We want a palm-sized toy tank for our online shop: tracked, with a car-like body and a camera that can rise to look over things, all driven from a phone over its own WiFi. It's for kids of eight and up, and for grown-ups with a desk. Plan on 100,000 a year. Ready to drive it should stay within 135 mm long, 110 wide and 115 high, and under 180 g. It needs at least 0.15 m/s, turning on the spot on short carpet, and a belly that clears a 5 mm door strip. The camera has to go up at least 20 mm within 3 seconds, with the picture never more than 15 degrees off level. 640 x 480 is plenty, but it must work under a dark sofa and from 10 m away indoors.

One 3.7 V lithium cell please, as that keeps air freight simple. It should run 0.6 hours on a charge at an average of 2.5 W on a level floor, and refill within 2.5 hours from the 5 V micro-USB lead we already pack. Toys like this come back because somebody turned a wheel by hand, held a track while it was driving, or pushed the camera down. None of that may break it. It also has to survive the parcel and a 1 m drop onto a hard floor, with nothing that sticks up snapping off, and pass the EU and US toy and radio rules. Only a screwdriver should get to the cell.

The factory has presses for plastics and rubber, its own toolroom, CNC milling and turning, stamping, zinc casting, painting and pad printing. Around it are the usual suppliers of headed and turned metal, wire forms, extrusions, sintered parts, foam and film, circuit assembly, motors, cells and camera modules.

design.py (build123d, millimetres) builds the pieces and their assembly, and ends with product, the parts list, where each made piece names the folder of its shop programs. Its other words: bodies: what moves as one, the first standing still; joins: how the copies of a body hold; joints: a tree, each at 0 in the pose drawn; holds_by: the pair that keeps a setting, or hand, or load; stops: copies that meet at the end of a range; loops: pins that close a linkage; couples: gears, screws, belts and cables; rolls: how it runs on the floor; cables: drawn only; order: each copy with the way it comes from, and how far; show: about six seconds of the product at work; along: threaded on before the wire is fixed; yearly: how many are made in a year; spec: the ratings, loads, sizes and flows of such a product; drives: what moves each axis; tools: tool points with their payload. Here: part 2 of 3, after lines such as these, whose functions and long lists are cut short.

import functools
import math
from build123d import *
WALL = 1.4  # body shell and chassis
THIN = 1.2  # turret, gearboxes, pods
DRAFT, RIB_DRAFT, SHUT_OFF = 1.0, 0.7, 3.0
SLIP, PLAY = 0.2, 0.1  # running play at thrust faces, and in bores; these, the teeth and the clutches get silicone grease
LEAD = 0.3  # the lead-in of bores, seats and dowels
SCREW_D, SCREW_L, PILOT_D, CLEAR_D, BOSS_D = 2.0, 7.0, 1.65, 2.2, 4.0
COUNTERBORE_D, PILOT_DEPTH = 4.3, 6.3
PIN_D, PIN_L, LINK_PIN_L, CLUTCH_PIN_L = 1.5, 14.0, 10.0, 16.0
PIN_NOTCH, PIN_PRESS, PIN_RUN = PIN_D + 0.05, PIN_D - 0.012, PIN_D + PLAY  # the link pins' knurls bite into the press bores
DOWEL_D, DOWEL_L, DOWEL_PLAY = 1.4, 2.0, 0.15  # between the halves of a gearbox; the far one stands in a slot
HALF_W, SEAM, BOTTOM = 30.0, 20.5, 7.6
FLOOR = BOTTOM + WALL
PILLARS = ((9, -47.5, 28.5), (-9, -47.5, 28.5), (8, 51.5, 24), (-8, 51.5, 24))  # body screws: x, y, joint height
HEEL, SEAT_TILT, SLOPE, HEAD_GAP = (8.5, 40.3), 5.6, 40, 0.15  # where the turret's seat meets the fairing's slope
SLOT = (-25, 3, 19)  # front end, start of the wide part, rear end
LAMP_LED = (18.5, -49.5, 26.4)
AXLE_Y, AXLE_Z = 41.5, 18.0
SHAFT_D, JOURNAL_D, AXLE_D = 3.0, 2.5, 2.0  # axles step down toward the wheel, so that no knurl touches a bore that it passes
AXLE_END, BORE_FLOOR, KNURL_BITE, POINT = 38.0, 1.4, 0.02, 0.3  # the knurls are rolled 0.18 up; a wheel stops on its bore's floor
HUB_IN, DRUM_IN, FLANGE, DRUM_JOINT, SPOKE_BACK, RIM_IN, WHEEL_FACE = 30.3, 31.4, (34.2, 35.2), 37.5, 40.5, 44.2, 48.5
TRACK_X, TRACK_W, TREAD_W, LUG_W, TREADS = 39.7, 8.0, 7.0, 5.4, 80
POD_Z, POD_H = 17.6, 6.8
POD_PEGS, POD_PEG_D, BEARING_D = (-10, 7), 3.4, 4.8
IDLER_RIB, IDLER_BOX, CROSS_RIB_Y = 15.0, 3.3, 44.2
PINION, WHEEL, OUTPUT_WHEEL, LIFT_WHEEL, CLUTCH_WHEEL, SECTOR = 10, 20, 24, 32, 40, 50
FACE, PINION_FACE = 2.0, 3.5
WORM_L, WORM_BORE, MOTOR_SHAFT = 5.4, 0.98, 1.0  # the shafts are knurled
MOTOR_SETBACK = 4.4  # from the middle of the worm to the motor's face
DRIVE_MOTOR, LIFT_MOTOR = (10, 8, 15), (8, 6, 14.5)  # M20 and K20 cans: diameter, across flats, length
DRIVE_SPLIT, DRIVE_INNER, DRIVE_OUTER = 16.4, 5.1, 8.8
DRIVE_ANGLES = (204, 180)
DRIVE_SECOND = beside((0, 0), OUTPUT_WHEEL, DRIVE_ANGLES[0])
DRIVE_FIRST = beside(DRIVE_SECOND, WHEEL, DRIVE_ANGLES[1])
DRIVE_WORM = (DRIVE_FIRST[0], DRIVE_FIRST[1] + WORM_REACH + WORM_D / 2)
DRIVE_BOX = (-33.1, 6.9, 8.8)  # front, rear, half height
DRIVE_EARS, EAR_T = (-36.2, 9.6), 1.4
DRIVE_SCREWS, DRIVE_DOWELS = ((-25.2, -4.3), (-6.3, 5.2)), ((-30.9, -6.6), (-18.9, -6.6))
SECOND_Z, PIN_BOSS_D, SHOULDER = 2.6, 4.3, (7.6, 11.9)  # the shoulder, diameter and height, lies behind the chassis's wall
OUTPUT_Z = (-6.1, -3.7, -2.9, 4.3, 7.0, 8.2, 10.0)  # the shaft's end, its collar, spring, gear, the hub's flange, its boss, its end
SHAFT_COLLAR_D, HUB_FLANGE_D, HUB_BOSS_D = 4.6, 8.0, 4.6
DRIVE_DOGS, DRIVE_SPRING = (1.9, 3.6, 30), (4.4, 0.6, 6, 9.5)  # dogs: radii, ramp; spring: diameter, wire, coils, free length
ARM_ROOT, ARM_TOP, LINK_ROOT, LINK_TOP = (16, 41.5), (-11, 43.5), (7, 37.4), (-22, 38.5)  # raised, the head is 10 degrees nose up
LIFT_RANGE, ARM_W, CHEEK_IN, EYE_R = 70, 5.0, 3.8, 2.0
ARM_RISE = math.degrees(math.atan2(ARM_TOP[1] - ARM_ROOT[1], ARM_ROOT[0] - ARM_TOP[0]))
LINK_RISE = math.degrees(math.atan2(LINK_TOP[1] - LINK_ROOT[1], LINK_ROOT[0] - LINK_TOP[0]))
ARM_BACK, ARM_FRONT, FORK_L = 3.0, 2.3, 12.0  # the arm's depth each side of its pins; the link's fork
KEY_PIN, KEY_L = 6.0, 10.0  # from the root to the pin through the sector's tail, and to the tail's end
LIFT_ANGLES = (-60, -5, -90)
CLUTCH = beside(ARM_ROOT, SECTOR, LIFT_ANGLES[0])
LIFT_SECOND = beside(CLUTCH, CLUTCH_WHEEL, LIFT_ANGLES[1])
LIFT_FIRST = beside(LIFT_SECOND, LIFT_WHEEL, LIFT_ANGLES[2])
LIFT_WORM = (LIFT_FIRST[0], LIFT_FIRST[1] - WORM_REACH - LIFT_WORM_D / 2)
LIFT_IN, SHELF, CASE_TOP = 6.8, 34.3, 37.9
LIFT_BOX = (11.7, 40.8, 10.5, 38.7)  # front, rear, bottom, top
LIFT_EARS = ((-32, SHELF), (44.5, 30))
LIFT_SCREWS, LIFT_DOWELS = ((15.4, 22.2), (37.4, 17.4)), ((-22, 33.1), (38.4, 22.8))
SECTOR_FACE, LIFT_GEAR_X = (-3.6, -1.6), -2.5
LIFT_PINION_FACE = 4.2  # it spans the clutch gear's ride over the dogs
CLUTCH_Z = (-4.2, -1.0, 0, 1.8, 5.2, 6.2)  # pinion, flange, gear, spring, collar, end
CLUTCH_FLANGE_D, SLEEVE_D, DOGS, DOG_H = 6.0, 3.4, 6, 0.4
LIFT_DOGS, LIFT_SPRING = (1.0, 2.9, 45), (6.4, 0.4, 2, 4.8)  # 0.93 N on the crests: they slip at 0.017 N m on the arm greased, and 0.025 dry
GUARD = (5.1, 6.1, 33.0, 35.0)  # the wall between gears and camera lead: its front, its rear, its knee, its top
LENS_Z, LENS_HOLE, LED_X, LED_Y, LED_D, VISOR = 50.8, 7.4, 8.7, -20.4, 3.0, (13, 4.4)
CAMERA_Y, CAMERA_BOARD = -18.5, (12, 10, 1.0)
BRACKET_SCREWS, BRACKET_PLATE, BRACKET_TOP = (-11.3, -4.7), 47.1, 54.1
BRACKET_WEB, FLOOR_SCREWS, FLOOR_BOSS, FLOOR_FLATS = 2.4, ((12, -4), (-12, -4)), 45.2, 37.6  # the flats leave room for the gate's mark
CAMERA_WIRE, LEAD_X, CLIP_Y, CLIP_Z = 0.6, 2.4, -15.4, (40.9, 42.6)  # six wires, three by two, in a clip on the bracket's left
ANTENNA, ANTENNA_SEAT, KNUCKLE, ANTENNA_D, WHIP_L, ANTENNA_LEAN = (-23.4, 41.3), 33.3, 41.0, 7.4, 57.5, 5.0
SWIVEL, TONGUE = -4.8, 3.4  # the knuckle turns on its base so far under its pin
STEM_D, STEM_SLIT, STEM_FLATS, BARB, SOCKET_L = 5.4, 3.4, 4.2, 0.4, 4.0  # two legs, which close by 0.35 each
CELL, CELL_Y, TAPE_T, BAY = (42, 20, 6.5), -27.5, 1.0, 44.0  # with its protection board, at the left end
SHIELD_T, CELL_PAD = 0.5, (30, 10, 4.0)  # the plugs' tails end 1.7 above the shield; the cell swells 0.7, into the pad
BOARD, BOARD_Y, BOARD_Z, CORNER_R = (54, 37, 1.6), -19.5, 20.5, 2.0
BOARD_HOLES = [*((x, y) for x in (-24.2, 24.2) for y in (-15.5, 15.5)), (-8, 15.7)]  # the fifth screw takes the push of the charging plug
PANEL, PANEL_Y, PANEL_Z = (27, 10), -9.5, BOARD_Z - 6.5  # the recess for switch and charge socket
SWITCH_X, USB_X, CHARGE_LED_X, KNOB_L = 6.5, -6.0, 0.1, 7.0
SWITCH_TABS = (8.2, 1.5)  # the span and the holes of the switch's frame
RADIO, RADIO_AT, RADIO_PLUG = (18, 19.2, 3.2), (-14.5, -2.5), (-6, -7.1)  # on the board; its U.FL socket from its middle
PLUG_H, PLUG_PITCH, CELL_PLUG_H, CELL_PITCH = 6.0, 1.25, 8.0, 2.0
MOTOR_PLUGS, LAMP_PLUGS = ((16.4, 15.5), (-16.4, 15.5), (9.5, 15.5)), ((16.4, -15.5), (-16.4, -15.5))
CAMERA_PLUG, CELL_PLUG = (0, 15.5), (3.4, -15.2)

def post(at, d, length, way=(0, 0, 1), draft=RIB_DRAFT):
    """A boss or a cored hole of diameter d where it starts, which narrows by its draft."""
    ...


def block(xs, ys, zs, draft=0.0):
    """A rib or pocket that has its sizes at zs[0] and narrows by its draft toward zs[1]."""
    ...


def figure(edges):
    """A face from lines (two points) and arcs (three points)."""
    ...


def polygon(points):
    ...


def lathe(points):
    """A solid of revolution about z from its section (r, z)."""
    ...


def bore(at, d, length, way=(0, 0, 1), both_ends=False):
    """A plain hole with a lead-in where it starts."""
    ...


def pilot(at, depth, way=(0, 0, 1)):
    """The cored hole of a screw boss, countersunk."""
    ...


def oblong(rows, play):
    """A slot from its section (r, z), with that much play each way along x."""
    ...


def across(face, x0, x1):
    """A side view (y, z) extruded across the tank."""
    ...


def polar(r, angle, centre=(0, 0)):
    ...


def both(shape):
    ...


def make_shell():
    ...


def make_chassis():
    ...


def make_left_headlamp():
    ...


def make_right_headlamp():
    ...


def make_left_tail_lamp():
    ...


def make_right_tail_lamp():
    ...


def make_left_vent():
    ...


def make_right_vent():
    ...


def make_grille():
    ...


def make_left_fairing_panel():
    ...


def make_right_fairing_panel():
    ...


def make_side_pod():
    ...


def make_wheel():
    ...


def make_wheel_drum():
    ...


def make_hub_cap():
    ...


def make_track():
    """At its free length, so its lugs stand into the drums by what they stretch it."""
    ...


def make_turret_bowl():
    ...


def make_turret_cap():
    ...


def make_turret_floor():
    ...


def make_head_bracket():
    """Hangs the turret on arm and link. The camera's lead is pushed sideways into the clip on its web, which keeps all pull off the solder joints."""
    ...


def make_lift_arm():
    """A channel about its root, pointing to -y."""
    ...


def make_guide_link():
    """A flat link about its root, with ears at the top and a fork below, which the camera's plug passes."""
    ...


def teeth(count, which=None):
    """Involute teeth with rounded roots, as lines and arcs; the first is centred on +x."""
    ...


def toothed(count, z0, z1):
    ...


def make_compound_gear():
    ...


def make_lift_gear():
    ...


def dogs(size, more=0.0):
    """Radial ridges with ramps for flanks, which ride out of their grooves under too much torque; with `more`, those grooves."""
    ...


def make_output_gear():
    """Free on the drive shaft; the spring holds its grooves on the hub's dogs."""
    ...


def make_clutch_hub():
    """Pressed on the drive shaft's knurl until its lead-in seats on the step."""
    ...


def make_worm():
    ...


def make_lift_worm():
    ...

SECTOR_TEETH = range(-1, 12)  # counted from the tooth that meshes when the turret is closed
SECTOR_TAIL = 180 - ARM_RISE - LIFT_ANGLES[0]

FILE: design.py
def make_arm_sector():
    """About the arm's root. Its tail lies flat under the arm's web on both sides of the pin that is pressed through it, so the two cannot rock.
    At full lift the notch in its finger lands on the link's steel root pin."""
    edges, first, last = teeth(SECTOR, SECTOR_TEETH)
    z0, z1 = SECTOR_FACE
    stop_r, back = math.dist(ARM_ROOT, LINK_ROOT), ARM_BACK - THIN
    stop_at = math.degrees(math.atan2(LINK_ROOT[1] - ARM_ROOT[1], LINK_ROOT[0] - ARM_ROOT[0])) - LIFT_ANGLES[0] + LIFT_RANGE
    finger = [polar(r, stop_at + angle) for r, angle in ((stop_r - 1.2, 3), (stop_r + 1.1, 3), (stop_r + 1.1, 10), (math.hypot(*first), 12))]
    web = [last, polar(1.8, 160), polar(1.5, SECTOR_TAIL), *finger, first]
    edges += zip(web, web[1:])
    tail = polygon([(0, -back), (KEY_L, -back), (KEY_L, 0), (KEY_PIN + 1, 1.65), (0, 1.65)])
    with BuildPart() as sector:
        add(Solid.extrude(Pos(0, 0, z0) * figure(edges), (0, 0, z1 - z0)))
        add([post((0, 0, z0), 2 * EYE_R, -2 * z0, draft=0), Solid.extrude(Pos(0, 0, z0) * Rot(0, 0, SECTOR_TAIL) * tail, (0, 0, -2 * z0))])
        add([bore((*at, z0), d, -2 * z0, both_ends=True) for at, d in (((0, 0), PIN_RUN), (polar(KEY_PIN, SECTOR_TAIL), PIN_PRESS))], mode=Mode.SUBTRACT)
        add(post((*polar(stop_r, stop_at), z0), PIN_NOTCH, 8, draft=0), mode=Mode.SUBTRACT)
    return sector.part


def make_clutch_pinion():
    with BuildPart() as pinion:
        add([toothed(PINION, *CLUTCH_Z[:2]), post((0, 0, CLUTCH_Z[1]), CLUTCH_FLANGE_D, -CLUTCH_Z[1], draft=0), *dogs(LIFT_DOGS)])
        add(post((0, 0, 0), SLEEVE_D, CLUTCH_Z[-1], draft=0))
        add(bore((0, 0, CLUTCH_Z[0]), PIN_RUN, CLUTCH_Z[-1] - CLUTCH_Z[0], both_ends=True), mode=Mode.SUBTRACT)
    return pinion.part


def make_clutch_gear():
    with BuildPart() as gear:
        add(toothed(CLUTCH_WHEEL, *CLUTCH_Z[2:4]))
        add([bore((0, 0, CLUTCH_Z[2]), SLEEVE_D + PLAY, 4), *dogs(LIFT_DOGS, 0.03)], mode=Mode.SUBTRACT)
    return gear.part


def make_clutch_collar():
    r, (seat, end) = SLEEVE_D / 2 - 0.04, CLUTCH_Z[-2:]
    with BuildPart() as collar:
        add(lathe([(r + 0.25, seat - 1.4), (2.6, seat - 1.4), (2.6, seat), (3.5, seat), (3.5, end), (r, end), (r, seat - 1.15)]))
    return collar.part


def coil(size, fitted):
    with BuildPart() as spring:
        with BuildSketch():
            Circle(size[0] / 2)
            Circle(size[0] / 2 - size[1], mode=Mode.SUBTRACT)
        extrude(amount=fitted)
    return spring.part


def make_clutch_spring():
    return coil(LIFT_SPRING, CLUTCH_Z[4] - CLUTCH_Z[3])


def make_drive_clutch_spring():
    return coil(DRIVE_SPRING, OUTPUT_Z[3] - OUTPUT_Z[2])


IDLER_L, IDLER_HEAD = AXLE_END - IDLER_RIB + 0.3, (4.0, 1.1)


def wheel_end(end):
    """The section of an axle from its journal to its point at z = end."""
    step, r = end - (AXLE_END - HUB_IN) - SLIP, AXLE_D / 2
    return [(JOURNAL_D / 2, step), (r, step + JOURNAL_D / 2 - r), (r, end - POINT), (r - POINT, end), (0, end)]


def drive_shaft_section():
    (start, collar, spring, _, hub, *_), r, seat = OUTPUT_Z, SHAFT_D / 2, JOURNAL_D / 2
    step = hub + seat - KNURL_BITE / 2 + LEAD - r
    return [(0, start), (r - POINT, start), (r, start + POINT), (r, collar), (SHAFT_COLLAR_D / 2 - 0.2, collar), (SHAFT_COLLAR_D / 2, collar + 0.2), (SHAFT_COLLAR_D / 2, spring),
            (r, spring), (r, step), (seat, step + r - seat), *wheel_end(AXLE_END - DRIVE_SPLIT)]


def make_drive_shaft():
    """Its collar seats the clutch spring; it is knurled in the clutch hub and in the wheel."""
    with BuildPart() as shaft:
        add(lathe(drive_shaft_section()))
    return shaft.part


def make_link_pin():
    """Knurled at the end that goes in last."""
    with BuildPart() as pin:
        Cylinder(PIN_D / 2, LINK_PIN_L, align=(Align.CENTER, Align.CENTER, Align.MIN))
        chamfer(pin.edges().filter_by(GeomType.CIRCLE), POINT)
    return pin.part


def make_idler_axle():
    """Knurled in the wheel; its head keeps it in the chassis."""
    with BuildPart() as axle:
        add(lathe(idler_section()))
    return axle.part


def idler_section():
    head, high = IDLER_HEAD[0] / 2, IDLER_HEAD[1]
    return [(0, -high), (head - 0.3, -high), (head, 0.3 - high), (head, 0), (JOURNAL_D / 2, 0), *wheel_end(IDLER_L)]


def tray(outline, depth, way, inset=0.0, draft=DRAFT):
    """The outside or the room of one half of a gearbox, with its draft from the joint face at z = 0."""
    solid = Solid.extrude(Face(outline.outer_wire().offset_2d(-inset)) if inset else outline, (0, 0, way * depth))
    return solid.draft(solid.faces() - solid.faces().filter_by(Plane.XY), Plane.XY, way * draft)


def motor_section(size, play=0.0):
    with BuildSketch() as section:
        Circle(size[0] / 2 + play)
        Rectangle(size[0] + 2, size[1] + 2 * play, mode=Mode.INTERSECT)
    return section.face()


def motor_place(worm):
    """The motor's face, in a gearbox's frame; its shaft points along +x."""
    return Plane(origin=(worm[0] - MOTOR_SETBACK, worm[1], 0), x_dir=(0, 0, -1), z_dir=(1, 0, 0)).location


def cradle(size, worm, depth, way, ys):
    """Two ribs round the motor and a bulkhead at its nose, all run into the wall at ys[1]; and the room for can and nose."""
    face, place = worm[0] - MOTOR_SETBACK, motor_place(worm)
    ribs = [block((x - THIN / 2, x + THIN / 2), ys, (0, way * (depth + 0.2)), -RIB_DRAFT) for x in (face - 3, face - size[2] + 3)]
    free_end = worm[1] + math.copysign(2.4, ys[0] - ys[1])
    ribs.append(block((face + 0.1, face + 1.1), (free_end, ys[1]), (0, way * (depth + 0.2)), -RIB_DRAFT))
    mouth = size[1] / 2 + LEAD
    lead_in = block((face - size[2] + 1, face - 1), (worm[1] - mouth, worm[1] + mouth), (0, way * 0.6), 30)
    return ribs, [place * Solid.extrude(motor_section(size, 0.03), (0, 0, -size[2] - 0.05)), place * post((0, 0, 0), 3.1, 1.5, draft=0), lead_in]


def dowel(at):
    r = DOWEL_D / 2
    return Pos(*at) * lathe([(0, 0), (r, 0), (r, DOWEL_L - LEAD), (r - LEAD, DOWEL_L), (0, DOWEL_L)])


def dowel_holes(far, near, depth):
    r = (DOWEL_D + PLAY) / 2
    return [Pos(*far) * oblong([(r + LEAD, 0), (r, LEAD), (r, depth)], DOWEL_PLAY), bore((*near, 0), 2 * r, depth)]


def terminal_notch(size, worm, way):
    back = worm[0] - MOTOR_SETBACK - size[2]
    return block((back - 2, back + 0.5), (worm[1] - 1.3, worm[1] + 1.3), (0, way * (size[0] / 2 - 1)), 3)


def ear(x0, x1, y, way):
    """Half of a screw ear, which the two halves of a gearbox form together."""
    return block((x0, x1), (y, y + EAR_T), (0, way * 3))


def web(boss, wall, floor):
    """Ties a screw boss to the wall beside it."""
    xs, ys = ((a - 1.3, a + 1.3) if a == b else (a, b) for a, b in zip(boss, wall))
    return block(xs, ys, (0, floor), -RIB_DRAFT)


def ear_hole(x, y):
    return post((x, y - 1, 0), CLEAR_D, EAR_T + 2, (0, 1, 0), 0)


def drive_outline():
    front, rear, high = DRIVE_BOX
    outline = polygon([(front, -high), (rear, -high), (rear, high), (front, high)])
    outline = outline.fillet_2d(5.5, outline.vertices().group_by(Axis.X)[-1])
    return outline.fillet_2d(1.6, outline.vertices().group_by(Axis.X)[0])


def drive_bearing(way):
    """The drive shaft's bore in one half. The outer starts in a pocket for the clutch hub; the inner is open, for the anvil that backs the wheel's press."""
    if way < 0:
        return bore((0, 0, OUTPUT_Z[1] - SLIP), SHAFT_D + PLAY, DRIVE_INNER + THIN + OUTPUT_Z[1] - SLIP, (0, 0, -1))
    start = OUTPUT_Z[-1] + SLIP
    return post((0, 0, start), HUB_BOSS_D + 0.6, 2, (0, 0, -1), -DRAFT) + bore((0, 0, start), JOURNAL_D + PLAY, HUB_IN - SLIP - DRIVE_SPLIT - start)


def drive_hollows(way):
    """The room in a half of a track gearbox, and the notches in its joint face."""
    room = tray(drive_outline(), DRIVE_OUTER if way > 0 else DRIVE_INNER, way, THIN)
    return [room, drive_bearing(way)], [terminal_notch(DRIVE_MOTOR, DRIVE_WORM, way), *(ear_hole(x, -EAR_T / 2) for x in DRIVE_EARS)]


def drive_case(way):
    """The gear pins are pressed upright into the inner half, and find the outer half's seats by their lead-ins."""
    depth, (front, rear, high), ((room, bearing), notches) = (DRIVE_OUTER if way > 0 else DRIVE_INNER), DRIVE_BOX, drive_hollows(way)
    ribs, motor = cradle(DRIVE_MOTOR, DRIVE_WORM, depth, way, (DRIVE_WORM[1] - 5.6, high - 1))
    floor, pins = way * depth, (DRIVE_FIRST, DRIVE_SECOND)
    with BuildPart() as case:
        add(tray(drive_outline(), depth + THIN, way))
        add(room, mode=Mode.SUBTRACT)
        add([*ribs, ear(DRIVE_EARS[0] - 2.6, front + 0.5, -EAR_T / 2, way), ear(rear - 0.5, DRIVE_EARS[1] + 2.6, -EAR_T / 2, way)])
        add(motor + notches, mode=Mode.SUBTRACT)
        add([post((*at, 0), d, depth + 0.2, (0, 0, way), -RIB_DRAFT) for at, d in zip(DRIVE_DOWELS, (3.7, 3.4))])
        if way > 0:
            thrust = [z + FACE / 2 + PINION_FACE + SLIP for z in (0, SECOND_Z)]
            add([post((*at, z), 3.4, depth - z + 0.2, draft=-RIB_DRAFT) for at, z in zip(pins, thrust)])
            add([post((0, 0, floor), SHOULDER[0], SHOULDER[1] - depth), post((0, 0, floor), BEARING_D, HUB_IN - SLIP - DRIVE_SPLIT - depth)])
            add([bore((*at, z), PIN_RUN, floor + 0.3 - z) for at, z in zip(pins, thrust)], mode=Mode.SUBTRACT)
            add([post((*at, floor - 1), CLEAR_D, 3, draft=0) for at in DRIVE_SCREWS], mode=Mode.SUBTRACT)
            add(dowel_holes(*DRIVE_DOWELS, DOWEL_L + 1), mode=Mode.SUBTRACT)
        else:
            thrust = -FACE / 2 - SLIP
            add([post((*at, thrust), PIN_BOSS_D, depth - 1, (0, 0, -1), -RIB_DRAFT) for at in pins])
            add(post((0, 0, OUTPUT_Z[1] - SLIP), SHAFT_D + 2.4, 1.5, (0, 0, -1), -RIB_DRAFT))
            # the second gear's thrust face is half a boss, clear of the worm wheel
            half_boss = post((*DRIVE_SECOND, thrust), PIN_BOSS_D, SECOND_Z) - post((*DRIVE_SECOND, thrust), PIN_PRESS + 2 * LEAD, SECOND_Z, draft=0)
            add(half_boss.split(Plane.YZ.offset(DRIVE_SECOND[0] + 0.1)))
            add([post((*at, DRIVE_OUTER), BOSS_D, DRIVE_OUTER + depth + 0.2, (0, 0, -1), -RIB_DRAFT) for at in DRIVE_SCREWS])
            add([web(at, (at[0], math.copysign(high - 0.6, at[1])), floor) for at in DRIVE_SCREWS])
            add([dowel(at) for at in DRIVE_DOWELS])
            add([bore((*at, thrust), PIN_PRESS, depth + thrust, (0, 0, -1)) for at in pins], mode=Mode.SUBTRACT)
            add([pilot((*at, DRIVE_OUTER), PILOT_DEPTH, (0, 0, -1)) for at in DRIVE_SCREWS], mode=Mode.SUBTRACT)
            add([post((*at, 1.1), 2, 8, (0, 0, -1), -RIB_DRAFT) for at in DRIVE_SCREWS], mode=Mode.SUBTRACT)  # the bosses are cored from outside
        add(bearing, mode=Mode.SUBTRACT)
    return case.part


def make_outer_drive_case():
    return drive_case(1)


def make_inner_drive_case():
    return drive_case(-1)


def lift_outline(cheeks=()):
    """The gear chamber, and the points that its cheek adds between top and front."""
    front, rear, low, top = LIFT_BOX
    outline = polygon([(front, low), (rear, low), (rear, top), *(cheeks or [(front, top)])])
    outline = outline.fillet_2d(8, [outline.vertices().group_by(Axis.X)[-1].sort_by(Axis.Y)[-1]])
    return outline.fillet_2d(2.5, outline.vertices().group_by(Axis.Y)[0])


def lift_hollows(way):
    """The room in a half of the lift's gearbox, which is open at the top and parted by the guard, and the notches in its joint face."""
    zs, (front, rear, knee, top), inner = (0, way * LIFT_IN), GUARD, LIFT_BOX[0] + THIN + 0.3
    gears = polygon([(inner, 25), (30, 25), (30, 47), (rear, 47), (rear, knee + 0.4), (inner, 27.2)])
    lead = polygon([(-7, 26), (11.2, 26), (11.2, 26.9), (front, knee), (front, 47), (-7, 47)])
    room = [tray(lift_outline(), LIFT_IN, way, THIN), *(tray(side, LIFT_IN, way, draft=SHUT_OFF) for side in (gears, lead)),
            block((0, 10), (top, 47), zs, SHUT_OFF), block((SLOT[0], 0), (SHELF + THIN, 47), zs, SHUT_OFF)]
    return room, [terminal_notch(LIFT_MOTOR, LIFT_WORM, way), *(ear_hole(*at) for at in LIFT_EARS)]


def lift_case(way):
    """A gear chamber with cheeks for the two root pins and a shelf that closes the well. All five pins are pressed upright into the right half."""
    (front, rear, low, top), (room, notches) = LIFT_BOX, lift_hollows(way)
    cheek = [(SLOT[2] + 5, top), (SLOT[2] - 0.3, top + 2), (SLOT[2] - 0.3, 43.3), (16.5, 44.3), (13.5, 43.6), (HEEL[0], 40), (SLOT[1] + 0.3, 40),
             (SLOT[1] + 0.3, CASE_TOP), (SLOT[0] - THIN, CASE_TOP), (SLOT[0] - THIN, SHELF), (-6, SHELF), (front, 27)]
    ribs, motor = cradle(LIFT_MOTOR, LIFT_WORM, LIFT_IN, way, (LIFT_WORM[1] + 4.2, low + 1))
    floor, out, full = way * LIFT_IN, (0, 0, way), LIFT_IN + THIN
    pinion, long_pinion = FACE / 2 + PINION_FACE, FACE / 2 + LIFT_PINION_FACE
    thrust = {LIFT_FIRST: (FACE / 2, pinion), LIFT_SECOND: (long_pinion + LIFT_GEAR_X, FACE / 2 - LIFT_GEAR_X), CLUTCH: (CLUTCH_Z[-1], -CLUTCH_Z[0]), ARM_ROOT: (ARM_W, ARM_W), LINK_ROOT: (ARM_W, ARM_W)}
    with BuildPart() as case:
        add(tray(lift_outline(cheek), full, way))
        add(room, mode=Mode.SUBTRACT)
        add([*ribs, ear(LIFT_EARS[0][0] - 2.6, SLOT[0] - 0.5, SHELF, way), ear(rear - 0.8, LIFT_EARS[1][0] + 2.6, LIFT_EARS[1][1], way)])
        add(motor + notches, mode=Mode.SUBTRACT)
        for at, faces in thrust.items():
            start = faces[way < 0] + SLIP
            add(post((*at, way * start), 3.5, full - start + (1.1 if at == CLUTCH else -0.5), out, -RIB_DRAFT))
            deep = (CLUTCH_PIN_L if at == CLUTCH else PIN_L) / 2 - start
            add(bore((*at, way * start), *((PIN_RUN, deep + SLIP) if way > 0 else (PIN_PRESS, deep)), out), mode=Mode.SUBTRACT)
        add([post((*at, 0), d, LIFT_IN + 0.2, out, draft) for at, d, draft in zip(LIFT_DOWELS, (BOSS_D, 3.6), (DRAFT, -RIB_DRAFT))])
        if way > 0:
            add(dowel_holes(*LIFT_DOWELS, DOWEL_L + 3), mode=Mode.SUBTRACT)
            add(block((GUARD[0] - 2.7, GUARD[0] - 1.6), GUARD[2:], (-1.5, floor + 0.2), -RIB_DRAFT))  # the camera's lead slides between this finger and the guard
            add([post((*at, floor - 1), CLEAR_D, 3, draft=0) for at in LIFT_SCREWS], mode=Mode.SUBTRACT)
        else:
            add([dowel(at) for at in LIFT_DOWELS])
            add([post((*at, LIFT_IN), BOSS_D, 2 * LIFT_IN + 0.2, out, -RIB_DRAFT) for at in LIFT_SCREWS])
            add([web(at, (wall, at[1]), floor) for at, wall in zip(LIFT_SCREWS, (front + 0.6, rear - 0.6))])
            add([pilot((*at, LIFT_IN), PILOT_DEPTH, out) for at in LIFT_SCREWS], mode=Mode.SUBTRACT)
            add([post((*at, -0.9), 2, 8, out, -RIB_DRAFT) for at in LIFT_SCREWS], mode=Mode.SUBTRACT)  # the bosses are cored from outside
    return case.part


def make_left_lift_case():
    return lift_case(1)


def make_right_lift_case():
    return lift_case(-1)


def make_main_board():
    with BuildPart() as board:
        with BuildSketch():
            RectangleRounded(*BOARD[:2], CORNER_R)
            with Locations(BOARD_HOLES):
                Circle(CLEAR_D / 2, mode=Mode.SUBTRACT)
            with Locations([(SWITCH_X + side * SWITCH_TABS[0] / 2, PANEL_Y - BOARD_Y) for side in (1, -1)]):
                Circle(SWITCH_TABS[1] / 2, mode=Mode.SUBTRACT)
        extrude(amount=BOARD[2])
    return board.part


def make_cell_shield():
    """Self-adhesive; it lies between the pouch and the tails of the board's plugs."""
    with BuildPart() as shield:
        with BuildSketch():
            RectangleRounded(*CELL[:2], CORNER_R)
        extrude(amount=SHIELD_T)
    return shield.part


def make_cell_pad():
    """Self-adhesive, at its free height: the board squeezes it by 0.5 and so holds the cell down."""
    with BuildPart() as pad:
        with BuildSketch():
            RectangleRounded(*CELL_PAD[:2], CORNER_R)
        extrude(amount=CELL_PAD[2])
    return pad.part

# Bought parts


def make_screw():
    with BuildPart() as screw:
        add(lathe([(0, -SCREW_L), (0.2, -SCREW_L), (SCREW_D / 2, 1.6 - SCREW_L), (SCREW_D / 2, 0), (1.9, 0), (1.9, 0.96), (1.3, 1.66), (0, 1.66)]))
        add([block((-w, w), (-d, d), (0.8, 2)) for w, d in ((1, 0.22), (0.22, 1))], mode=Mode.SUBTRACT)
    return screw.part


def make_pin(length=PIN_L):
    with BuildPart() as pin:
        Cylinder(PIN_D / 2, length, align=(Align.CENTER, Align.CENTER, Align.MIN))
        chamfer(pin.edges().filter_by(GeomType.CIRCLE), 0.15)
    return pin.part


def make_motor(size):
    with BuildPart() as can:
        extrude(motor_section(size), -size[2])
        add(post((0, 0, 0), 3, 0.8, draft=0))
        add([block((x - 0.5, x + 0.5), (-0.15, 0.15), (-size[2] - 1.8, -size[2])) for x in terminals(size)])
        add([post((0, 0, -size[2] + 3), size[1] - 2, size[2] - 4, draft=0), post((0, 0, 1 - size[2]), MOTOR_SHAFT + 0.04, size[2], draft=0)], mode=Mode.SUBTRACT)
    return can.part


def terminals(size):
    return size[0] / 2 - 1.7, 1.7 - size[0] / 2


def make_rotor(size):
    with BuildPart() as rotor:
        add([post((0, 0, 1.1 - size[2]), MOTOR_SHAFT, size[2] + 6, draft=0), post((0, 0, 3.1 - size[2]), size[1] - 2.4, size[2] - 4.2, draft=0)])
    return rotor.part


def make_led():
    with BuildPart() as led:
        add([post((0, 0, 0), 3.8, 1, draft=0), post((0, 0, 0), LED_D, 3.7, draft=0), Pos(0, 0, 3.7) * Solid.make_sphere(LED_D / 2, angle1=0)])
        add([block((x - 0.25, x + 0.25), (-0.25, 0.25), (-4, 0)) for x in (-1.25, 1.25)])
    return led.part


def make_camera():
    """Board, holder and M7 x 0.35 lens, looking along +z."""
    w, h, t = CAMERA_BOARD
    with BuildPart() as camera:
        add([block((-w / 2, w / 2), (-h / 2, h / 2), (-t, 0)), block((-3.9, 3.9), (-3.9, 3.9), (0, 3))])
        add(lathe([(0, 3), (3.5, 3), (3.5, 6.3), (3.1, 6.6), (2.6, 6.6), (1.2, 5.9), (0.6, 6.1), (0, 6.15)]))
    return camera.part


def make_cell_tape():
    with BuildPart() as tape:
        Box(30, 15, TAPE_T, align=(Align.CENTER, Align.CENTER, Align.MIN))
    return tape.part


def make_cell():
    with BuildPart() as cell:
        Box(*CELL, align=(Align.CENTER, Align.CENTER, Align.MIN))
        fillet(cell.edges().filter_by(Axis.X), 1.5)
    return cell.part


def make_radio():
    w, d, h = RADIO
    with BuildPart() as module:
        add([block((-w / 2, w / 2), (-d / 2, d / 2), (0, 0.8)), block((1 - w / 2, w / 2 - 1), (0.8 - d / 2, d / 2 - 1), (0.8, h))])
        add(block((RADIO_PLUG[0] + 2.4, -w), (RADIO_PLUG[1] + 2.4, -d), (0.8, h)), mode=Mode.SUBTRACT)
        add(post((*RADIO_PLUG, 0.8), 2.6, h - 0.8, draft=0))
    return module.part


def make_plug(ways, pitch=PLUG_PITCH, high=PLUG_H):
    """A keyed upright header with its plug pushed in."""
    w, d = ((ways - 1) * pitch + 2.2 * pitch) / 2, 1.2 * pitch
    with BuildPart() as plug:
        add([block((-w, w), (-d, d), (0, 0.7 * high)), block((0.5 - w, w - 0.5), (0.4 - d, d - 0.4), (0, high)), block((-0.4, 0.4), (0, d), (0, high))])
    return plug.part


def make_antenna_base():
    """About the knuckle. Two springy legs snap into the shell; their barbs are no wider than they are, and the lead passes between them."""
    seat, r = ANTENNA_SEAT - KNUCKLE, STEM_D / 2
    catch = seat - SOCKET_L - 0.05
    barb = Pos(BARB, 0) * lathe([(0, catch - 1.9), (r - 0.65, catch - 1.9), (r, catch - 0.2), (r, catch), (0, catch)])
    leg = (post((0, 0, seat), STEM_D, seat - catch, (0, 0, -1), 0) + barb) & block((STEM_SLIT / 2, 4), (-STEM_FLATS / 2, STEM_FLATS / 2), (catch - 3, seat))
    with BuildPart() as base:
        add([lathe([(1.6, seat), (ANTENNA_D / 2, seat), (ANTENNA_D / 2, SWIVEL), (1.6, SWIVEL)]), *both(leg)])
    return base.part


def make_antenna_knuckle():
    tongue = figure([((-3.2, -4), (3.2, -4)), ((3.2, -4), (3.2, 0)), ((3.2, 0), (0, 3.2), (-3.2, 0)), ((-3.2, 0), (-3.2, -4))])
    with BuildPart() as knuckle:
        add([post((0, 0, SWIVEL), ANTENNA_D, 0.9, draft=0), post((0, 0, SWIVEL), 3.18, 1.2, (0, 0, -1), 0)])
        add([across(tongue, -TONGUE / 2, TONGUE / 2), post((-3.5, 0, 0), 1.8, 7, (1, 0, 0), 0)])
    return knuckle.part


def make_antenna_whip():
    r, tip, neck = ANTENNA_D / 2, 2.75, WHIP_L - 10.4
    rings = [(tip - d, neck + z + dz) for z in (0, 1.3) for d, dz in ((0, 0), (0.3, 0.15), (0.3, 0.5), (0, 0.65))]
    side = [(0, -3.8), (r, -3.8), (r - 0.1, neck - 10.5), *rings, (tip, WHIP_L - tip)]
    edges = [*zip(side, side[1:]), (side[-1], polar(tip, 45, (0, WHIP_L - tip)), (0, WHIP_L)), ((0, WHIP_L), side[0])]
    with BuildPart() as whip:
        revolve(Plane.XZ * figure(edges), Axis.Z)
        add(block((-5, 5), (-5, 5), (-5, 0)) - post((-5, 0, 0), 7.5, 10, (1, 0, 0), 0), mode=Mode.SUBTRACT)
        add([block((-TONGUE / 2, TONGUE / 2), (-5, 5), (-5, 3.5)), post((-5, 0, 0), 1.82, 10, (1, 0, 0), 0)], mode=Mode.SUBTRACT)
    return whip.part


def make_switch():
    """Hangs under z = 0."""
    with BuildPart() as switch:
        add(block((-4.3, 4.3), (-2.15, 2.15), (-4.7, 0)))
        add([block((-3, 3), (-1.2, 1.2), (-4, -2.5)), block((-2, 2), (-1.05, 1.05), (-5, -3))], mode=Mode.SUBTRACT)
    return switch.part


def make_switch_knob():
    with BuildPart() as knob:
        add([block((-2, 2), (-1.15, 1.15), (-3.95, -2.55)), block((-1, 1), (-1, 1), (-4.7 - KNOB_L, -3))])
    return knob.part


def make_usb_socket():
    """USB micro-B, upright, hanging under z = 0; its mouth is 6.9 x 1.85."""
    mouth = polygon([(-3.45, 0.93), (-3.45, -0.2), (-2.7, -0.92), (2.7, -0.92), (3.45, -0.2), (3.45, 0.93)])
    with BuildPart() as socket:
        extrude(Face(mouth.outer_wire().offset_2d(0.3)), 6.6, dir=(0, 0, -1))
        extrude(Pos(0, 0, -2.6) * mouth, 4, dir=(0, 0, -1), mode=Mode.SUBTRACT)
        add(block((-2.5, 2.5), (0, 0.6), (-5.8, -2)))
    return socket.part


# Where things lie
SIDEWAYS = Plane.YZ.location  # a piece's x, y, z along the tank's y, z, x
FLIP = Pos(0, 0, AXLE_Z) * Rot(0, 180, 0) * Pos(0, 0, -AXLE_Z)  # the right side is the left, turned over
SIDES = (Pos(), FLIP)
WHEELS = [side * Pos(0, y, AXLE_Z) * SIDEWAYS for y in (AXLE_Y, -AXLE_Y) for side in SIDES]
DRIVES = [side * Pos(DRIVE_SPLIT, AXLE_Y, AXLE_Z) * SIDEWAYS for side in SIDES]
ARM = Pos(0, *ARM_ROOT) * Rot(-ARM_RISE, 0, 0)
LINK = Pos(0, *LINK_ROOT) * Rot(-LINK_RISE, 0, 0)
KEY = polar(KEY_PIN, 180 - ARM_RISE, ARM_ROOT)
ON_BOARD = Pos(0, BOARD_Y, BOARD_Z + BOARD[2])
FORWARD = Rot(90, 0, 0)


def pinion_turn(turn, count, angle):
    """How a pinion stands that meshes at that angle with a wheel of that turn."""
    return angle + 180 + 180 / PINION + (angle - turn) * count / PINION


def worm_place(worm, turn, side):
    """The worm above (1) or below (-1) a worm wheel of that turn."""
    shift = ((turn - 90 * side) * WHEEL / 360 + 0.5) % 1 - 0.5
    return motor_place(worm) * Pos(0, 0, MOTOR_SETBACK) * Rot(0, 0, side * (360 * shift - 90))


DRIVE_TURNS = [pinion_turn(0, OUTPUT_WHEEL, DRIVE_ANGLES[0])]
DRIVE_TURNS.append(pinion_turn(DRIVE_TURNS[0], WHEEL, DRIVE_ANGLES[1]))
LIFT_TURNS = [LIFT_ANGLES[0]]
for count, angle in zip((SECTOR, CLUTCH_WHEEL, LIFT_WHEEL), LIFT_ANGLES):
    LIFT_TURNS.append(pinion_turn(LIFT_TURNS[-1], count, angle))
AT_CLUTCH = SIDEWAYS * Pos(*CLUTCH) * Rot(0, 0, LIFT_TURNS[1])
DOWN = Rot(180, 0, 0)

if __name__ == "__main__":
    wheel, drum, cap, track, pod = make_wheel(), make_wheel_drum(), make_hub_cap(), make_track(), make_side_pod()
    inner, outer, gear, output, worm = make_inner_drive_case(), make_outer_drive_case(), make_compound_gear(), make_output_gear(), make_worm()
    shaft, axle, screw, pin, link_pin, led = make_drive_shaft(), make_idler_axle(), make_screw(), make_pin(), make_link_pin(), make_led()
    motor, rotor, plug, hub, spring = make_motor(DRIVE_MOTOR), make_rotor(DRIVE_MOTOR), make_plug(2), make_clutch_hub(), make_drive_clutch_spring()
    assembly = Compound(children=[
        Pos() * make_chassis(),  # Chassis-1
        Pos() * make_shell(),  # Shell-1
        Pos() * make_left_headlamp(),  # Left headlamp-1
        Pos() * make_right_headlamp(),  # Right headlamp-1
        Pos() * make_left_tail_lamp(),  # Left tail lamp-1
        Pos() * make_right_tail_lamp(),  # Right tail lamp-1
        Pos() * make_left_vent(),  # Left vent-1
        Pos() * make_right_vent(),  # Right vent-1
        Pos() * make_grille(),  # Grille-1
        Pos() * make_left_fairing_panel(),  # Left fairing panel-1
        Pos() * make_right_fairing_panel(),  # Right fairing panel-1
        *[Pos(0, 0, POD_Z) * Rot(0, turn, 0) * Pos(HALF_W, 0, 0) * SIDEWAYS * pod for turn in (0, 180)],  # Side pod
        *[place * wheel for place in WHEELS],  # Wheel
        *[place * drum for place in WHEELS],  # Wheel drum
        *[place * cap for place in WHEELS],  # Hub cap
        *[Pos(x, 0, AXLE_Z) * SIDEWAYS * track for x in (TRACK_X, -TRACK_X)],  # Track
        *[place * Pos(0, 0, AXLE_END - IDLER_L) * axle for place in WHEELS[2:]],  # Idler axle
        *[place * inner for place in DRIVES],  # Inner drive case
        *[place * outer for place in DRIVES],  # Outer drive case
        *[place * shaft for place in DRIVES],  # Drive shaft
        *[place * Pos(0, 0, OUTPUT_Z[2]) * spring for place in DRIVES],  # Drive clutch spring
        *[place * hub for place in DRIVES],  # Clutch hub
        *[place * output for place in DRIVES],  # Output gear
        *[place * Pos(*at, z) * Rot(0, 0, turn) * gear for place in DRIVES for at, z, turn in zip((DRIVE_SECOND, DRIVE_FIRST), (SECOND_Z, 0), DRIVE_TURNS)],  # Compound gear
        *[place * worm_place(DRIVE_WORM, DRIVE_TURNS[1], 1) * worm for place in DRIVES],  # Worm
        *[place * motor_place(DRIVE_WORM) * motor for place in DRIVES],  # Drive motor
        *[place * motor_place(DRIVE_WORM) * rotor for place in DRIVES],  # Drive motor rotor
        *[place * Pos(*at, -DRIVE_INNER) * pin for place in DRIVES for at in (DRIVE_SECOND, DRIVE_FIRST)],  # Gear pin
        *[place * Pos(*at, DRIVE_OUTER + THIN) * screw for place in DRIVES for at in DRIVE_SCREWS],  # Gearbox screw
        *[Pos(x, AXLE_Y + y, AXLE_Z + EAR_T / 2) * screw for x in (DRIVE_SPLIT, -DRIVE_SPLIT) for y in DRIVE_EARS],  # Drive screw
        SIDEWAYS * make_left_lift_case(),  # Left lift case-1
        SIDEWAYS * make_right_lift_case(),  # Right lift case-1
        SIDEWAYS * motor_place(LIFT_WORM) * make_motor(LIFT_MOTOR),  # Lift motor-1
        SIDEWAYS * motor_place(LIFT_WORM) * make_rotor(LIFT_MOTOR),  # Lift motor rotor-1
        SIDEWAYS * worm_place(LIFT_WORM, LIFT_TURNS[3], -1) * make_lift_worm(),  # Lift worm-1
        SIDEWAYS * Pos(*LIFT_FIRST) * Rot(0, 0, LIFT_TURNS[3]) * DOWN * gear,  # Compound gear-5
        SIDEWAYS * Pos(*LIFT_SECOND, LIFT_GEAR_X) * Rot(0, 0, LIFT_TURNS[2]) * make_lift_gear(),  # Lift gear-1
        AT_CLUTCH * make_clutch_pinion(),  # Clutch pinion-1
        AT_CLUTCH * make_clutch_gear(),  # Clutch gear-1
        AT_CLUTCH * Pos(0, 0, CLUTCH_Z[3]) * make_clutch_spring(),  # Clutch spring-1
        AT_CLUTCH * make_clutch_collar(),  # Clutch collar-1
        AT_CLUTCH * Pos(0, 0, -CLUTCH_PIN_L / 2) * make_pin(CLUTCH_PIN_L),  # Clutch pin-1
        *[SIDEWAYS * Pos(*at, -PIN_L / 2) * pin for at in (LIFT_FIRST, LIFT_SECOND, ARM_ROOT, LINK_ROOT)],  # Gear pin
        *[SIDEWAYS * Pos(*at, LIFT_IN + THIN) * screw for at in LIFT_SCREWS],  # Gearbox screw
        *[Pos(0, *at) * DOWN * screw for at in LIFT_EARS],  # Lift screw
        SIDEWAYS * Pos(*ARM_ROOT) * Rot(0, 0, LIFT_TURNS[0]) * make_arm_sector(),  # Arm sector-1
        ARM * make_lift_arm(),  # Lift arm-1
        LINK * make_guide_link(),  # Guide link-1
        *[SIDEWAYS * Pos(*at, -LINK_PIN_L / 2) * link_pin for at in (KEY, ARM_TOP, LINK_TOP)],  # Link pin
        Pos() * make_head_bracket(),  # Head bracket-1
        Pos() * make_turret_bowl(),  # Turret bowl-1
        Pos() * make_turret_floor(),  # Turret floor-1
        Pos() * make_turret_cap(),  # Turret cap-1
        Pos(0, CAMERA_Y, LENS_Z) * FORWARD * make_camera(),  # Camera-1
        *[Pos(x, LED_Y, LENS_Z) * FORWARD * Rot(0, 0, 90) * led for x in (LED_X, -LED_X)],  # Turret LED
        *[Pos(x, y, FLOOR_BOSS - THIN) * DOWN * screw for x, y in FLOOR_SCREWS],  # Turret screw
        *[Pos(0, y, BRACKET_TOP + THIN) * screw for y in BRACKET_SCREWS],  # Turret screw
        *[Pos(x, *LAMP_LED[1:]) * FORWARD * led for x in (LAMP_LED[0], -LAMP_LED[0])],  # Headlamp LED
        Pos(*ANTENNA, KNUCKLE) * make_antenna_base(),  # Antenna base-1
        Pos(*ANTENNA, KNUCKLE) * make_antenna_knuckle(),  # Antenna knuckle-1
        Pos(*ANTENNA, KNUCKLE) * Rot(-ANTENNA_LEAN, 0, 0) * make_antenna_whip(),  # Antenna whip-1
        Pos(0, CELL_Y, FLOOR) * make_cell_tape(),  # Cell tape-1
        Pos(0, CELL_Y, FLOOR + TAPE_T) * make_cell(),  # Battery-1
        Pos(0, CELL_Y, FLOOR + TAPE_T + CELL[2]) * make_cell_shield(),  # Cell shield-1
        Pos(0, CELL_Y, FLOOR + TAPE_T + CELL[2] + SHIELD_T) * make_cell_pad(),  # Cell pad-1
        Pos(0, BOARD_Y, BOARD_Z) * make_main_board(),  # Main board-1
        Pos(SWITCH_X, PANEL_Y, BOARD_Z) * make_switch(),  # Power switch-1
        Pos(SWITCH_X + 1, PANEL_Y, BOARD_Z) * make_switch_knob(),  # Switch knob-1
        Pos(USB_X, PANEL_Y, BOARD_Z) * make_usb_socket(),  # Charge socket-1
        ON_BOARD * Pos(*RADIO_AT) * make_radio(),  # WiFi module-1
        *[ON_BOARD * Pos(*at) * plug for at in MOTOR_PLUGS],  # Motor plug
        *[ON_BOARD * Pos(*at) * plug for at in LAMP_PLUGS],  # Lamp plug
        ON_BOARD * Pos(*CAMERA_PLUG) * make_plug(6),  # Camera plug-1
        ON_BOARD * Pos(*CELL_PLUG) * make_plug(3, CELL_PITCH, CELL_PLUG_H),  # Battery plug-1
        *[ON_BOARD * Pos(*at) * screw for at in BOARD_HOLES],  # Board screw
        *[Pos(x, y, z - WALL) * DOWN * screw for x, y, z in PILLARS],  # Body screw
    ])

X, Y, Z = [1, 0, 0], [0, 1, 0], [0, 0, 1]
NEG_X, NEG_Y, NEG_Z = [-1, 0, 0], [0, -1, 0], [0, 0, -1]
WHITE, BLACK, NATURAL = "#f4f4f7 plastic", "#111113 plastic", "#eee8d8 plastic"
HANDS = (("left", 1, 1), ("right", -1, 2))  # name, sign of x, copy


def made(material, finish, *names):
    return {name: {"folder": name.lower().replace(" ", "_"), "material": material, "finish": finish} for name in names}


def bought(name, finish, material, grams):
    return {"bought": name, "finish": finish, "material": material, "grams": grams}


def copies(name, *numbers):
    return [f"{name}-{n}" for n in numbers]


def put(names, way=None, travel=30, **more):
    step = {"put": [names] if isinstance(names, str) else names, **more}
    return {**step, "from": way, "travel": travel} if way else step


def hinge(name, at, axis, on="frame", moves=None, **more):
    return {"name": name, "type": "hinge", "on": on, "moves": moves or name, "at": list(at), "axis": axis, **more}


def in_drive(n, at):
    return tuple((DRIVES[n - 1] * Pos(*at)).position)


def motor_steps(name, motor, rotor, worm):
    return {"group": name, "steps": [put([motor, rotor]), put(worm, Y, 10)]}


def drive_steps(hand, side, n):
    out = [side, 0, 0]
    return [
        motor_steps(f"{hand} motor", f"Drive motor-{n}", f"Drive motor rotor-{n}", f"Worm-{n}"),
        {"group": f"{hand} output", "steps": [put(f"Drive shaft-{n}"), put(f"Drive clutch spring-{n}", out, 26), put(f"Output gear-{n}", out, 20), put(f"Clutch hub-{n}", out, 16)]},
        {"group": f"{hand} drive", "steps": [
            put(f"Inner drive case-{n}"), put(copies("Gear pin", 2 * n - 1, 2 * n), out, 16), put(f"Compound gear-{2 * n}", out, 14),
            put(f"@{hand} motor", out, 16), put(f"Compound gear-{2 * n - 1}", out, 12), put(f"@{hand} output", out, 16),
            put(f"Outer drive case-{n}", out, 28), put(copies("Gearbox screw", 2 * n - 1, 2 * n), out, 8),
            put(f"@wheel {n}", out, 14)]},  # pressed on by a ram in the cap's seat, with an anvil on the shaft's bare inner end
    ]


def wheel_steps(n):
    side = 1 if n % 2 else -1
    return {"group": f"wheel {n}", "steps": [put(f"Wheel-{n}"), put(f"Wheel drum-{n}", [-side, 0, 0], 10)]}


def wire(d, colour, *through):
    return {"d": d, "finish": f"{colour} plastic", "through": [[body, list(at), list(way)] for body, at, way in through]}


def plug_top(plug, k, ways, pitch=PLUG_PITCH, high=PLUG_H):
    """Where a wire leaves its plug."""
    return plug[0] + (k - (ways - 1) / 2) * pitch, BOARD_Y + plug[1], BOARD_Z + BOARD[2] + high


def into_plug(top, side):
    """A wire that rises on that side (along y) of its plug, arches over and enters it from above."""
    x, y, z = top
    return [("frame", (x, y + 6 * side, z), Z), ("frame", (x, y + 3 * side, z + 3.5), (0, -side, 0)), ("frame", top, NEG_Z)]


def motor_wires(place, size, plug):
    ends = sorted(tuple((place * Pos(x, 0, -size[2] - 1.8)).position) for x in terminals(size))
    tops = [plug_top(plug, k, 2) for k in range(2)]
    rise = lambda end, top: [("frame", (end[0] if abs(end[0]) > 1 else top[0], top[1] + 6, end[2] + 3.5), Z)] if end[2] < BOARD_Z else []
    return [wire(0.7, colour, ("frame", end, NEG_Y), *rise(end, top), *into_plug(top, 1)) for end, top, colour in zip(ends, tops, ("black", "red"))]


def camera_wire(k):
    """From the camera through the bracket's clip, between arm and link, through the fork and the guide, to a loop that hangs behind the board."""
    x, n, top = LEAD_X + (k // 2 - 1) * CAMERA_WIRE, (k % 2 - 0.5) * CAMERA_WIRE, plug_top(CAMERA_PLUG, k, 6)
    guide = GUARD[0] - 0.85 + n
    return wire(CAMERA_WIRE, ("red", "white")[k % 2], ("head", (x, CAMERA_Y + CAMERA_BOARD[2], LENS_Z - 1 + n), Y), ("head", (x, CLIP_Y + n, LENS_Z - 3.2), NEG_Z),
                ("head", (x, CLIP_Y + n, CLIP_Z[0] + 0.6), NEG_Z), ("link", (x, -12.6, 39.4 + n), Y), ("link", (x, -2, 39.1 + n), (0, 1, -0.1)),
                ("frame", (x, guide, GUARD[3]), NEG_Z), ("frame", (x, guide, GUARD[2] - 0.5), NEG_Z), ("frame", (top[0], 6.5, 23.5), NEG_Z), ("frame", (top[0], 3.6, 20.4), NEG_Y),
                ("frame", (top[0], 0.7, 23.5), Z), ("frame", (top[0], 0.7, top[2]), Z), ("frame", (top[0], top[1] + 2.35, top[2] + 2.4), NEG_Y), ("frame", top, NEG_Z))


def turret_led_wire(side, leg):
    z = LENS_Z + 1.25 * leg
    return wire(0.5, "red" if leg > 0 else "white", ("head", (side * LED_X, LED_Y + 4, z), Y), ("head", (side * (LED_X - 2.2), LED_Y + 6, z), (-side, 0, 0)),
                ("head", (side * (LED_X - 4.4), CAMERA_Y + CAMERA_BOARD[2], z), NEG_Y))


def lamp_wire(side, k):
    x, y, z = side * LAMP_LED[0] + 2.5 * k - 1.25, LAMP_LED[1] + 4, LAMP_LED[2]
    top = plug_top(LAMP_PLUGS[side < 0], k, 2)
    return wire(0.6, ("red", "black")[k], ("frame", (x, y, z), Y), ("frame", (top[0], top[1] - 3, top[2] + 3.5), Y), ("frame", top, NEG_Z))


def cell_wire(k):
    """From the protection board at the cell's end, up round the main board's edge and over it."""
    x, y, z = plug_top(CELL_PLUG, k, 3, CELL_PITCH, CELL_PLUG_H)
    start, gap = CELL_Y + 6 - 1.2 * k, BOARD[0] / 2 + 0.75
    return wire(0.9, ("yellow", "black", "red")[k], ("frame", (CELL[0] / 2, start, FLOOR + TAPE_T + CELL[2] / 2), X), ("frame", (gap, start, BOARD_Z - 1), Z),
                ("frame", (gap, start, BOARD_Z + 4), Z), ("frame", (gap - 6, start, z), NEG_X), ("frame", (x + 3, y + 1.5, z + 3.2), (-2, -1, 0)), ("frame", (x, y, z), NEG_Z))


COAX = (RADIO_AT[0] + RADIO_PLUG[0] - 1.3, BOARD_Y + RADIO_AT[1] + RADIO_PLUG[1], BOARD_Z + BOARD[2] + RADIO[2] - 0.6)
M20 = "brushed DC motor M20, 3.7 V, 0.6 W, 11000 rpm, knurled shaft, with suppression capacitor"
K20 = "brushed DC motor K20, 3.7 V, 0.3 W, 10000 rpm, knurled shaft, with suppression capacitor"
WHIP, SWITCH = "2.4 GHz 2 dBi antenna with friction swivel, friction knuckle and U.FL lead", "slide switch SS-12D07-VG7, SPDT with detent and 7 mm knob, 12 V 0.1 A"
SCREW = {"bought": f"TAPPING {SCREW_D:g}x{SCREW_L:g}"}

product = {
    "name": "WiFi camera mini tank, tracked toy robot",
    "yearly": 100000,
    "pieces": {
        **made("ABS", WHITE, "Chassis", "Shell", "Turret cap", "Lift arm", "Guide link", "Left lift case", "Right lift case"),
        **made("ABS", BLACK, "Left fairing panel", "Right fairing panel", "Side pod", "Wheel", "Wheel drum", "Hub cap", "Turret bowl", "Turret floor",
               "Inner drive case", "Outer drive case"),
        **made("ABS", "#26262a plastic", "Grille", "Left vent", "Right vent"),
        **made("PC", "#8a4512 plastic", "Left headlamp", "Right headlamp"),
        **made("PC", "#5a1010 plastic", "Left tail lamp", "Right tail lamp"),
        **made("rubber", "black rubber", "Track"),
        **made("PA6", NATURAL, "Worm", "Lift worm"),
        **made("acetal (POM)", WHITE, "Head bracket"),
        **made("acetal (POM)", NATURAL, "Compound gear", "Output gear", "Clutch hub", "Lift gear", "Clutch pinion", "Clutch gear", "Clutch collar", "Arm sector"),
        **made("bolt steel 23MnB4", "nickel", "Drive shaft", "Idler axle"),
        **made("cold-heading steel C10C", "nickel", "Link pin"),
        **made("stainless steel 304", "stainless steel", "Clutch spring", "Drive clutch spring"),
        **made("PET", "clear", "Cell shield"),
        **made("foam", "black rubber", "Cell pad"),
        **made("FR4", "green", "Main board"),
        **{name: SCREW for name in ("Gearbox screw", "Drive screw", "Lift screw", "Turret screw", "Board screw", "Body screw")},
        **{name: {"bought": f"ISO2338 {PIN_D}x{length:g}"} for name, length in (("Gear pin", PIN_L), ("Clutch pin", CLUTCH_PIN_L))},
        "Drive motor": bought(M20, "zinc steel", "steel", 2.9), "Drive motor rotor": bought(M20, "steel", "steel", 1.1),
        "Lift motor": bought(K20, "zinc steel", "steel", 1.9), "Lift motor rotor": bought(K20, "steel", "steel", 0.6),
        "Camera": bought("USB camera module 640 x 480 with M7 lens and plugged lead, 3.3 V 0.3 W", "black plastic", "ABS", 1.2),
        "Turret LED": {"bought": "LED 3", "finish": "#c9ccc8 plastic"}, "Headlamp LED": {"bought": "LED 3", "finish": "clear"},
        **{name: bought(WHIP, BLACK, "acetal (POM)", 0.3) for name in ("Antenna base", "Antenna knuckle")},
        "Antenna whip": bought(WHIP, BLACK, "PC", 2.8),
        "Battery": bought("lithium polymer cell 652040, 3.7 V 0.45 Ah, 10 C, with protection board and thermistor", "aluminium", "aluminium", 11.5),
        "Cell tape": bought("double-sided foam tape 30 x 15 x 1", "black rubber", "foam", 0.1),
        "WiFi module": bought("WiFi module ESP32-S3-WROOM-1U, 3.3 V", "tin", "steel", 2.4),
        "Power switch": bought(SWITCH, "tin", "steel", 0.4), "Switch knob": bought(SWITCH, "black plastic", "PA6", 0.1),
        "Charge socket": bought("USB micro-B socket, upright, 5 V", "tin", "steel", 0.3),
        **{name: bought("2-way 1.25 mm header with plug, 1 A", NATURAL, "PA6", 0.1) for name in ("Motor plug", "Lamp plug")},
        "Camera plug": bought("6-way 1.25 mm header with plug, 1 A", NATURAL, "PA6", 0.2),
        "Battery plug": bought("3-way JST PH header with plug, 2 A", NATURAL, "PA6", 0.3),
    },
    "bodies": {
        "frame": ["Chassis-1"],
        # Each clutch stands as one body: its gear rides over the dogs only when the axis is held or forced
        **{name: parts for hand, _, n in HANDS for name, parts in (
            (f"{hand} drive wheel", [f"{p}-{n}" for p in ("Wheel", "Wheel drum", "Hub cap", "Drive shaft", "Clutch hub", "Output gear", "Drive clutch spring")]),
            (f"{hand} idler", [*(f"{p}-{n + 2}" for p in ("Wheel", "Wheel drum", "Hub cap")), f"Idler axle-{n}"]),
            (f"{hand} second gear", [f"Compound gear-{2 * n - 1}"]),
            (f"{hand} worm wheel", [f"Compound gear-{2 * n}"]),
            (f"{hand} rotor", [f"Drive motor rotor-{n}", f"Worm-{n}"]))},
        "arm": ["Lift arm-1", "Arm sector-1", *copies("Link pin", 1, 2)],
        "link": ["Guide link-1", "Link pin-3"],
        "head": ["Head bracket-1", "Turret bowl-1", "Turret floor-1", "Turret cap-1", "Camera-1", *copies("Turret LED", 1, 2), *copies("Turret screw", 1, 2, 3, 4)],
        "clutch": ["Clutch pinion-1", "Clutch gear-1", "Clutch spring-1", "Clutch collar-1"],
        "lift gear": ["Lift gear-1"],
        "lift worm wheel": ["Compound gear-5"],
        "lift rotor": ["Lift motor rotor-1", "Lift worm-1"],
        "antenna swivel": ["Antenna knuckle-1"],
        "antenna": ["Antenna whip-1"],
        "switch": ["Switch knob-1"],
    },
    "joins": [
        *([f"{side} {part}-1", "Shell-1", "glue"] for side in ("Left", "Right") for part in ("headlamp", "tail lamp", "fairing panel")),
        ["Grille-1", "Shell-1", "glue"],  # its lower half lifts out of the chassis with the shell
        *([part, "Chassis-1", "glue"] for part in ("Left vent-1", "Right vent-1", "Side pod-1", "Side pod-2", "Cell tape-1")),
        *([f"{part}-{n}", f"Wheel-{n}", "glue"] for part in ("Wheel drum", "Hub cap") for n in range(1, 5)),
        *(join for _, _, n in HANDS for join in (
            [f"Wheel-{n}", f"Drive shaft-{n}", "press"], [f"Clutch hub-{n}", f"Drive shaft-{n}", "press"], [f"Wheel-{n + 2}", f"Idler axle-{n}", "press"],
            [f"Worm-{n}", f"Drive motor rotor-{n}", "press"], [f"Headlamp LED-{n}", "Shell-1", "glue"], [f"Turret LED-{n}", "Turret bowl-1", "glue"])),
        ["Lift worm-1", "Lift motor rotor-1", "press"],
        ["Clutch collar-1", "Clutch pinion-1", "press"],  # should it creep, the case stops it after 0.4
        *([f"Gear pin-{k}", f"Inner drive case-{(k + 1) // 2}", "press"] for k in range(1, 5)),
        *([pin, "Right lift case-1", "press"] for pin in (*copies("Gear pin", 5, 6, 7, 8), "Clutch pin-1")),
        ["Link pin-1", "Arm sector-1", "press"], ["Link pin-1", "Lift arm-1", "press"], ["Link pin-2", "Lift arm-1", "press"], ["Link pin-3", "Guide link-1", "press"],
        ["Turret cap-1", "Turret bowl-1", "glue"],  # transfer tape, which peels off to bare the two screws
        ["Antenna base-1", "Shell-1", "snap"], ["Battery-1", "Cell tape-1", "glue"],
        ["Cell shield-1", "Battery-1", "glue"], ["Cell pad-1", "Cell shield-1", "glue"],
        *([part, "Main board-1", "solder"] for part in ("WiFi module-1", "Power switch-1", "Charge socket-1", "Camera plug-1", "Battery plug-1",
                                                       *copies("Motor plug", 1, 2, 3), *copies("Lamp plug", 1, 2))),
    ],
    "joints": [
        *(joint for hand, side, n in HANDS for joint in (
            hinge(f"{hand} drive wheel", (side * HALF_W, AXLE_Y, AXLE_Z), X),
            hinge(f"{hand} idler", (side * HALF_W, -AXLE_Y, AXLE_Z), X),
            hinge(f"{hand} second gear", in_drive(n, (*DRIVE_SECOND, SECOND_Z)), X),
            hinge(f"{hand} worm wheel", in_drive(n, DRIVE_FIRST), X),
            hinge(f"{hand} rotor", in_drive(n, DRIVE_WORM), Y))),
        hinge("lift", (0, *ARM_ROOT), NEG_X, moves="arm", range=[0, LIFT_RANGE]),
        hinge("link", (0, *LINK_ROOT), NEG_X),
        hinge("head", (0, *ARM_TOP), NEG_X, on="arm"),
        hinge("clutch", (0, *CLUTCH), NEG_X),
        hinge("lift gear", (0, *LIFT_SECOND), NEG_X),
        hinge("lift worm wheel", (0, *LIFT_FIRST), NEG_X),
        hinge("lift rotor", (0, *LIFT_WORM), Y),
        hinge("antenna swivel", (*ANTENNA, KNUCKLE + SWIVEL), Z, range=[-90, 180], holds_by=["Antenna knuckle-1", "Antenna base-1"]),
        hinge("antenna", (*ANTENNA, KNUCKLE), NEG_X, on="antenna swivel", range=[-ANTENNA_LEAN, 90 - ANTENNA_LEAN], holds_by=["Antenna whip-1", "Antenna knuckle-1"]),
        {"name": "switch", "type": "slide", "on": "frame", "moves": "switch", "at": [SWITCH_X, PANEL_Y, BOARD_Z - 3], "axis": X, "range": [-2, 0],
         "holds_by": ["Switch knob-1", "Power switch-1"]},
    ],
    "stops": [{"joint": "lift", "at": 0, "between": ["Turret bowl-1", "Shell-1"]}, {"joint": "lift", "at": LIFT_RANGE, "between": ["Arm sector-1", "Gear pin-8"]}],
    "loops": [{"between": ["link", "head"], "at": [0, *LINK_TOP], "axis": X}],
    "couples": [
        *(couple for hand, side, n in HANDS for couple in (
            {"follows": f"{hand} idler", "drive": f"{hand} drive wheel", "between": [f"Wheel-{n + 2}", f"Wheel-{n}"], "belt": f"Track-{n}"},
            {"follows": f"{hand} second gear", "drive": f"{hand} drive wheel", "ratio": -OUTPUT_WHEEL / PINION, "between": [f"Compound gear-{2 * n - 1}", f"Output gear-{n}"]},
            {"follows": f"{hand} worm wheel", "drive": f"{hand} second gear", "ratio": -WHEEL / PINION, "between": copies("Compound gear", 2 * n, 2 * n - 1)},
            {"follows": f"{hand} rotor", "drive": f"{hand} worm wheel", "ratio": side * WHEEL, "between": [f"Worm-{n}", f"Compound gear-{2 * n}"]})),
        {"follows": "clutch", "drive": "lift", "ratio": -SECTOR / PINION, "between": ["Clutch pinion-1", "Arm sector-1"]},
        {"follows": "lift gear", "drive": "clutch", "ratio": -CLUTCH_WHEEL / PINION, "between": ["Lift gear-1", "Clutch gear-1"]},
        {"follows": "lift worm wheel", "drive": "lift gear", "ratio": -LIFT_WHEEL / PINION, "between": ["Compound gear-5", "Lift gear-1"]},
        {"follows": "lift rotor", "drive": "lift worm wheel", "ratio": WHEEL, "between": ["Lift worm-1", "Compound gear-5"]},
    ],
    "drives": [
        *({"joint": f"{hand} drive wheel", "by": [f"Drive motor-{n}", f"Drive motor rotor-{n}"], "rated": 0.01, "peak": 0.028, "speed": 690}
          for hand, _, n in HANDS),
        {"joint": "lift", "by": ["Lift motor-1", "Lift motor rotor-1"], "rated": 0.015, "peak": 0.02, "speed": 45},  # the clutch slips at the peak
    ],
    # The wheels roll on their tracks, and only these touch the floor
    "rolls": {"along": NEG_Y, "wheels": [[f"{hand} {wheel}", f"Wheel-{n + k}"] for hand, _, n in HANDS for wheel, k in (("drive wheel", 0), ("idler", 2))]},
    "tools": [{"on": "Camera-1", "at": [0, CAMERA_Y - 6, LENS_Z], "payload_kg": 0}],
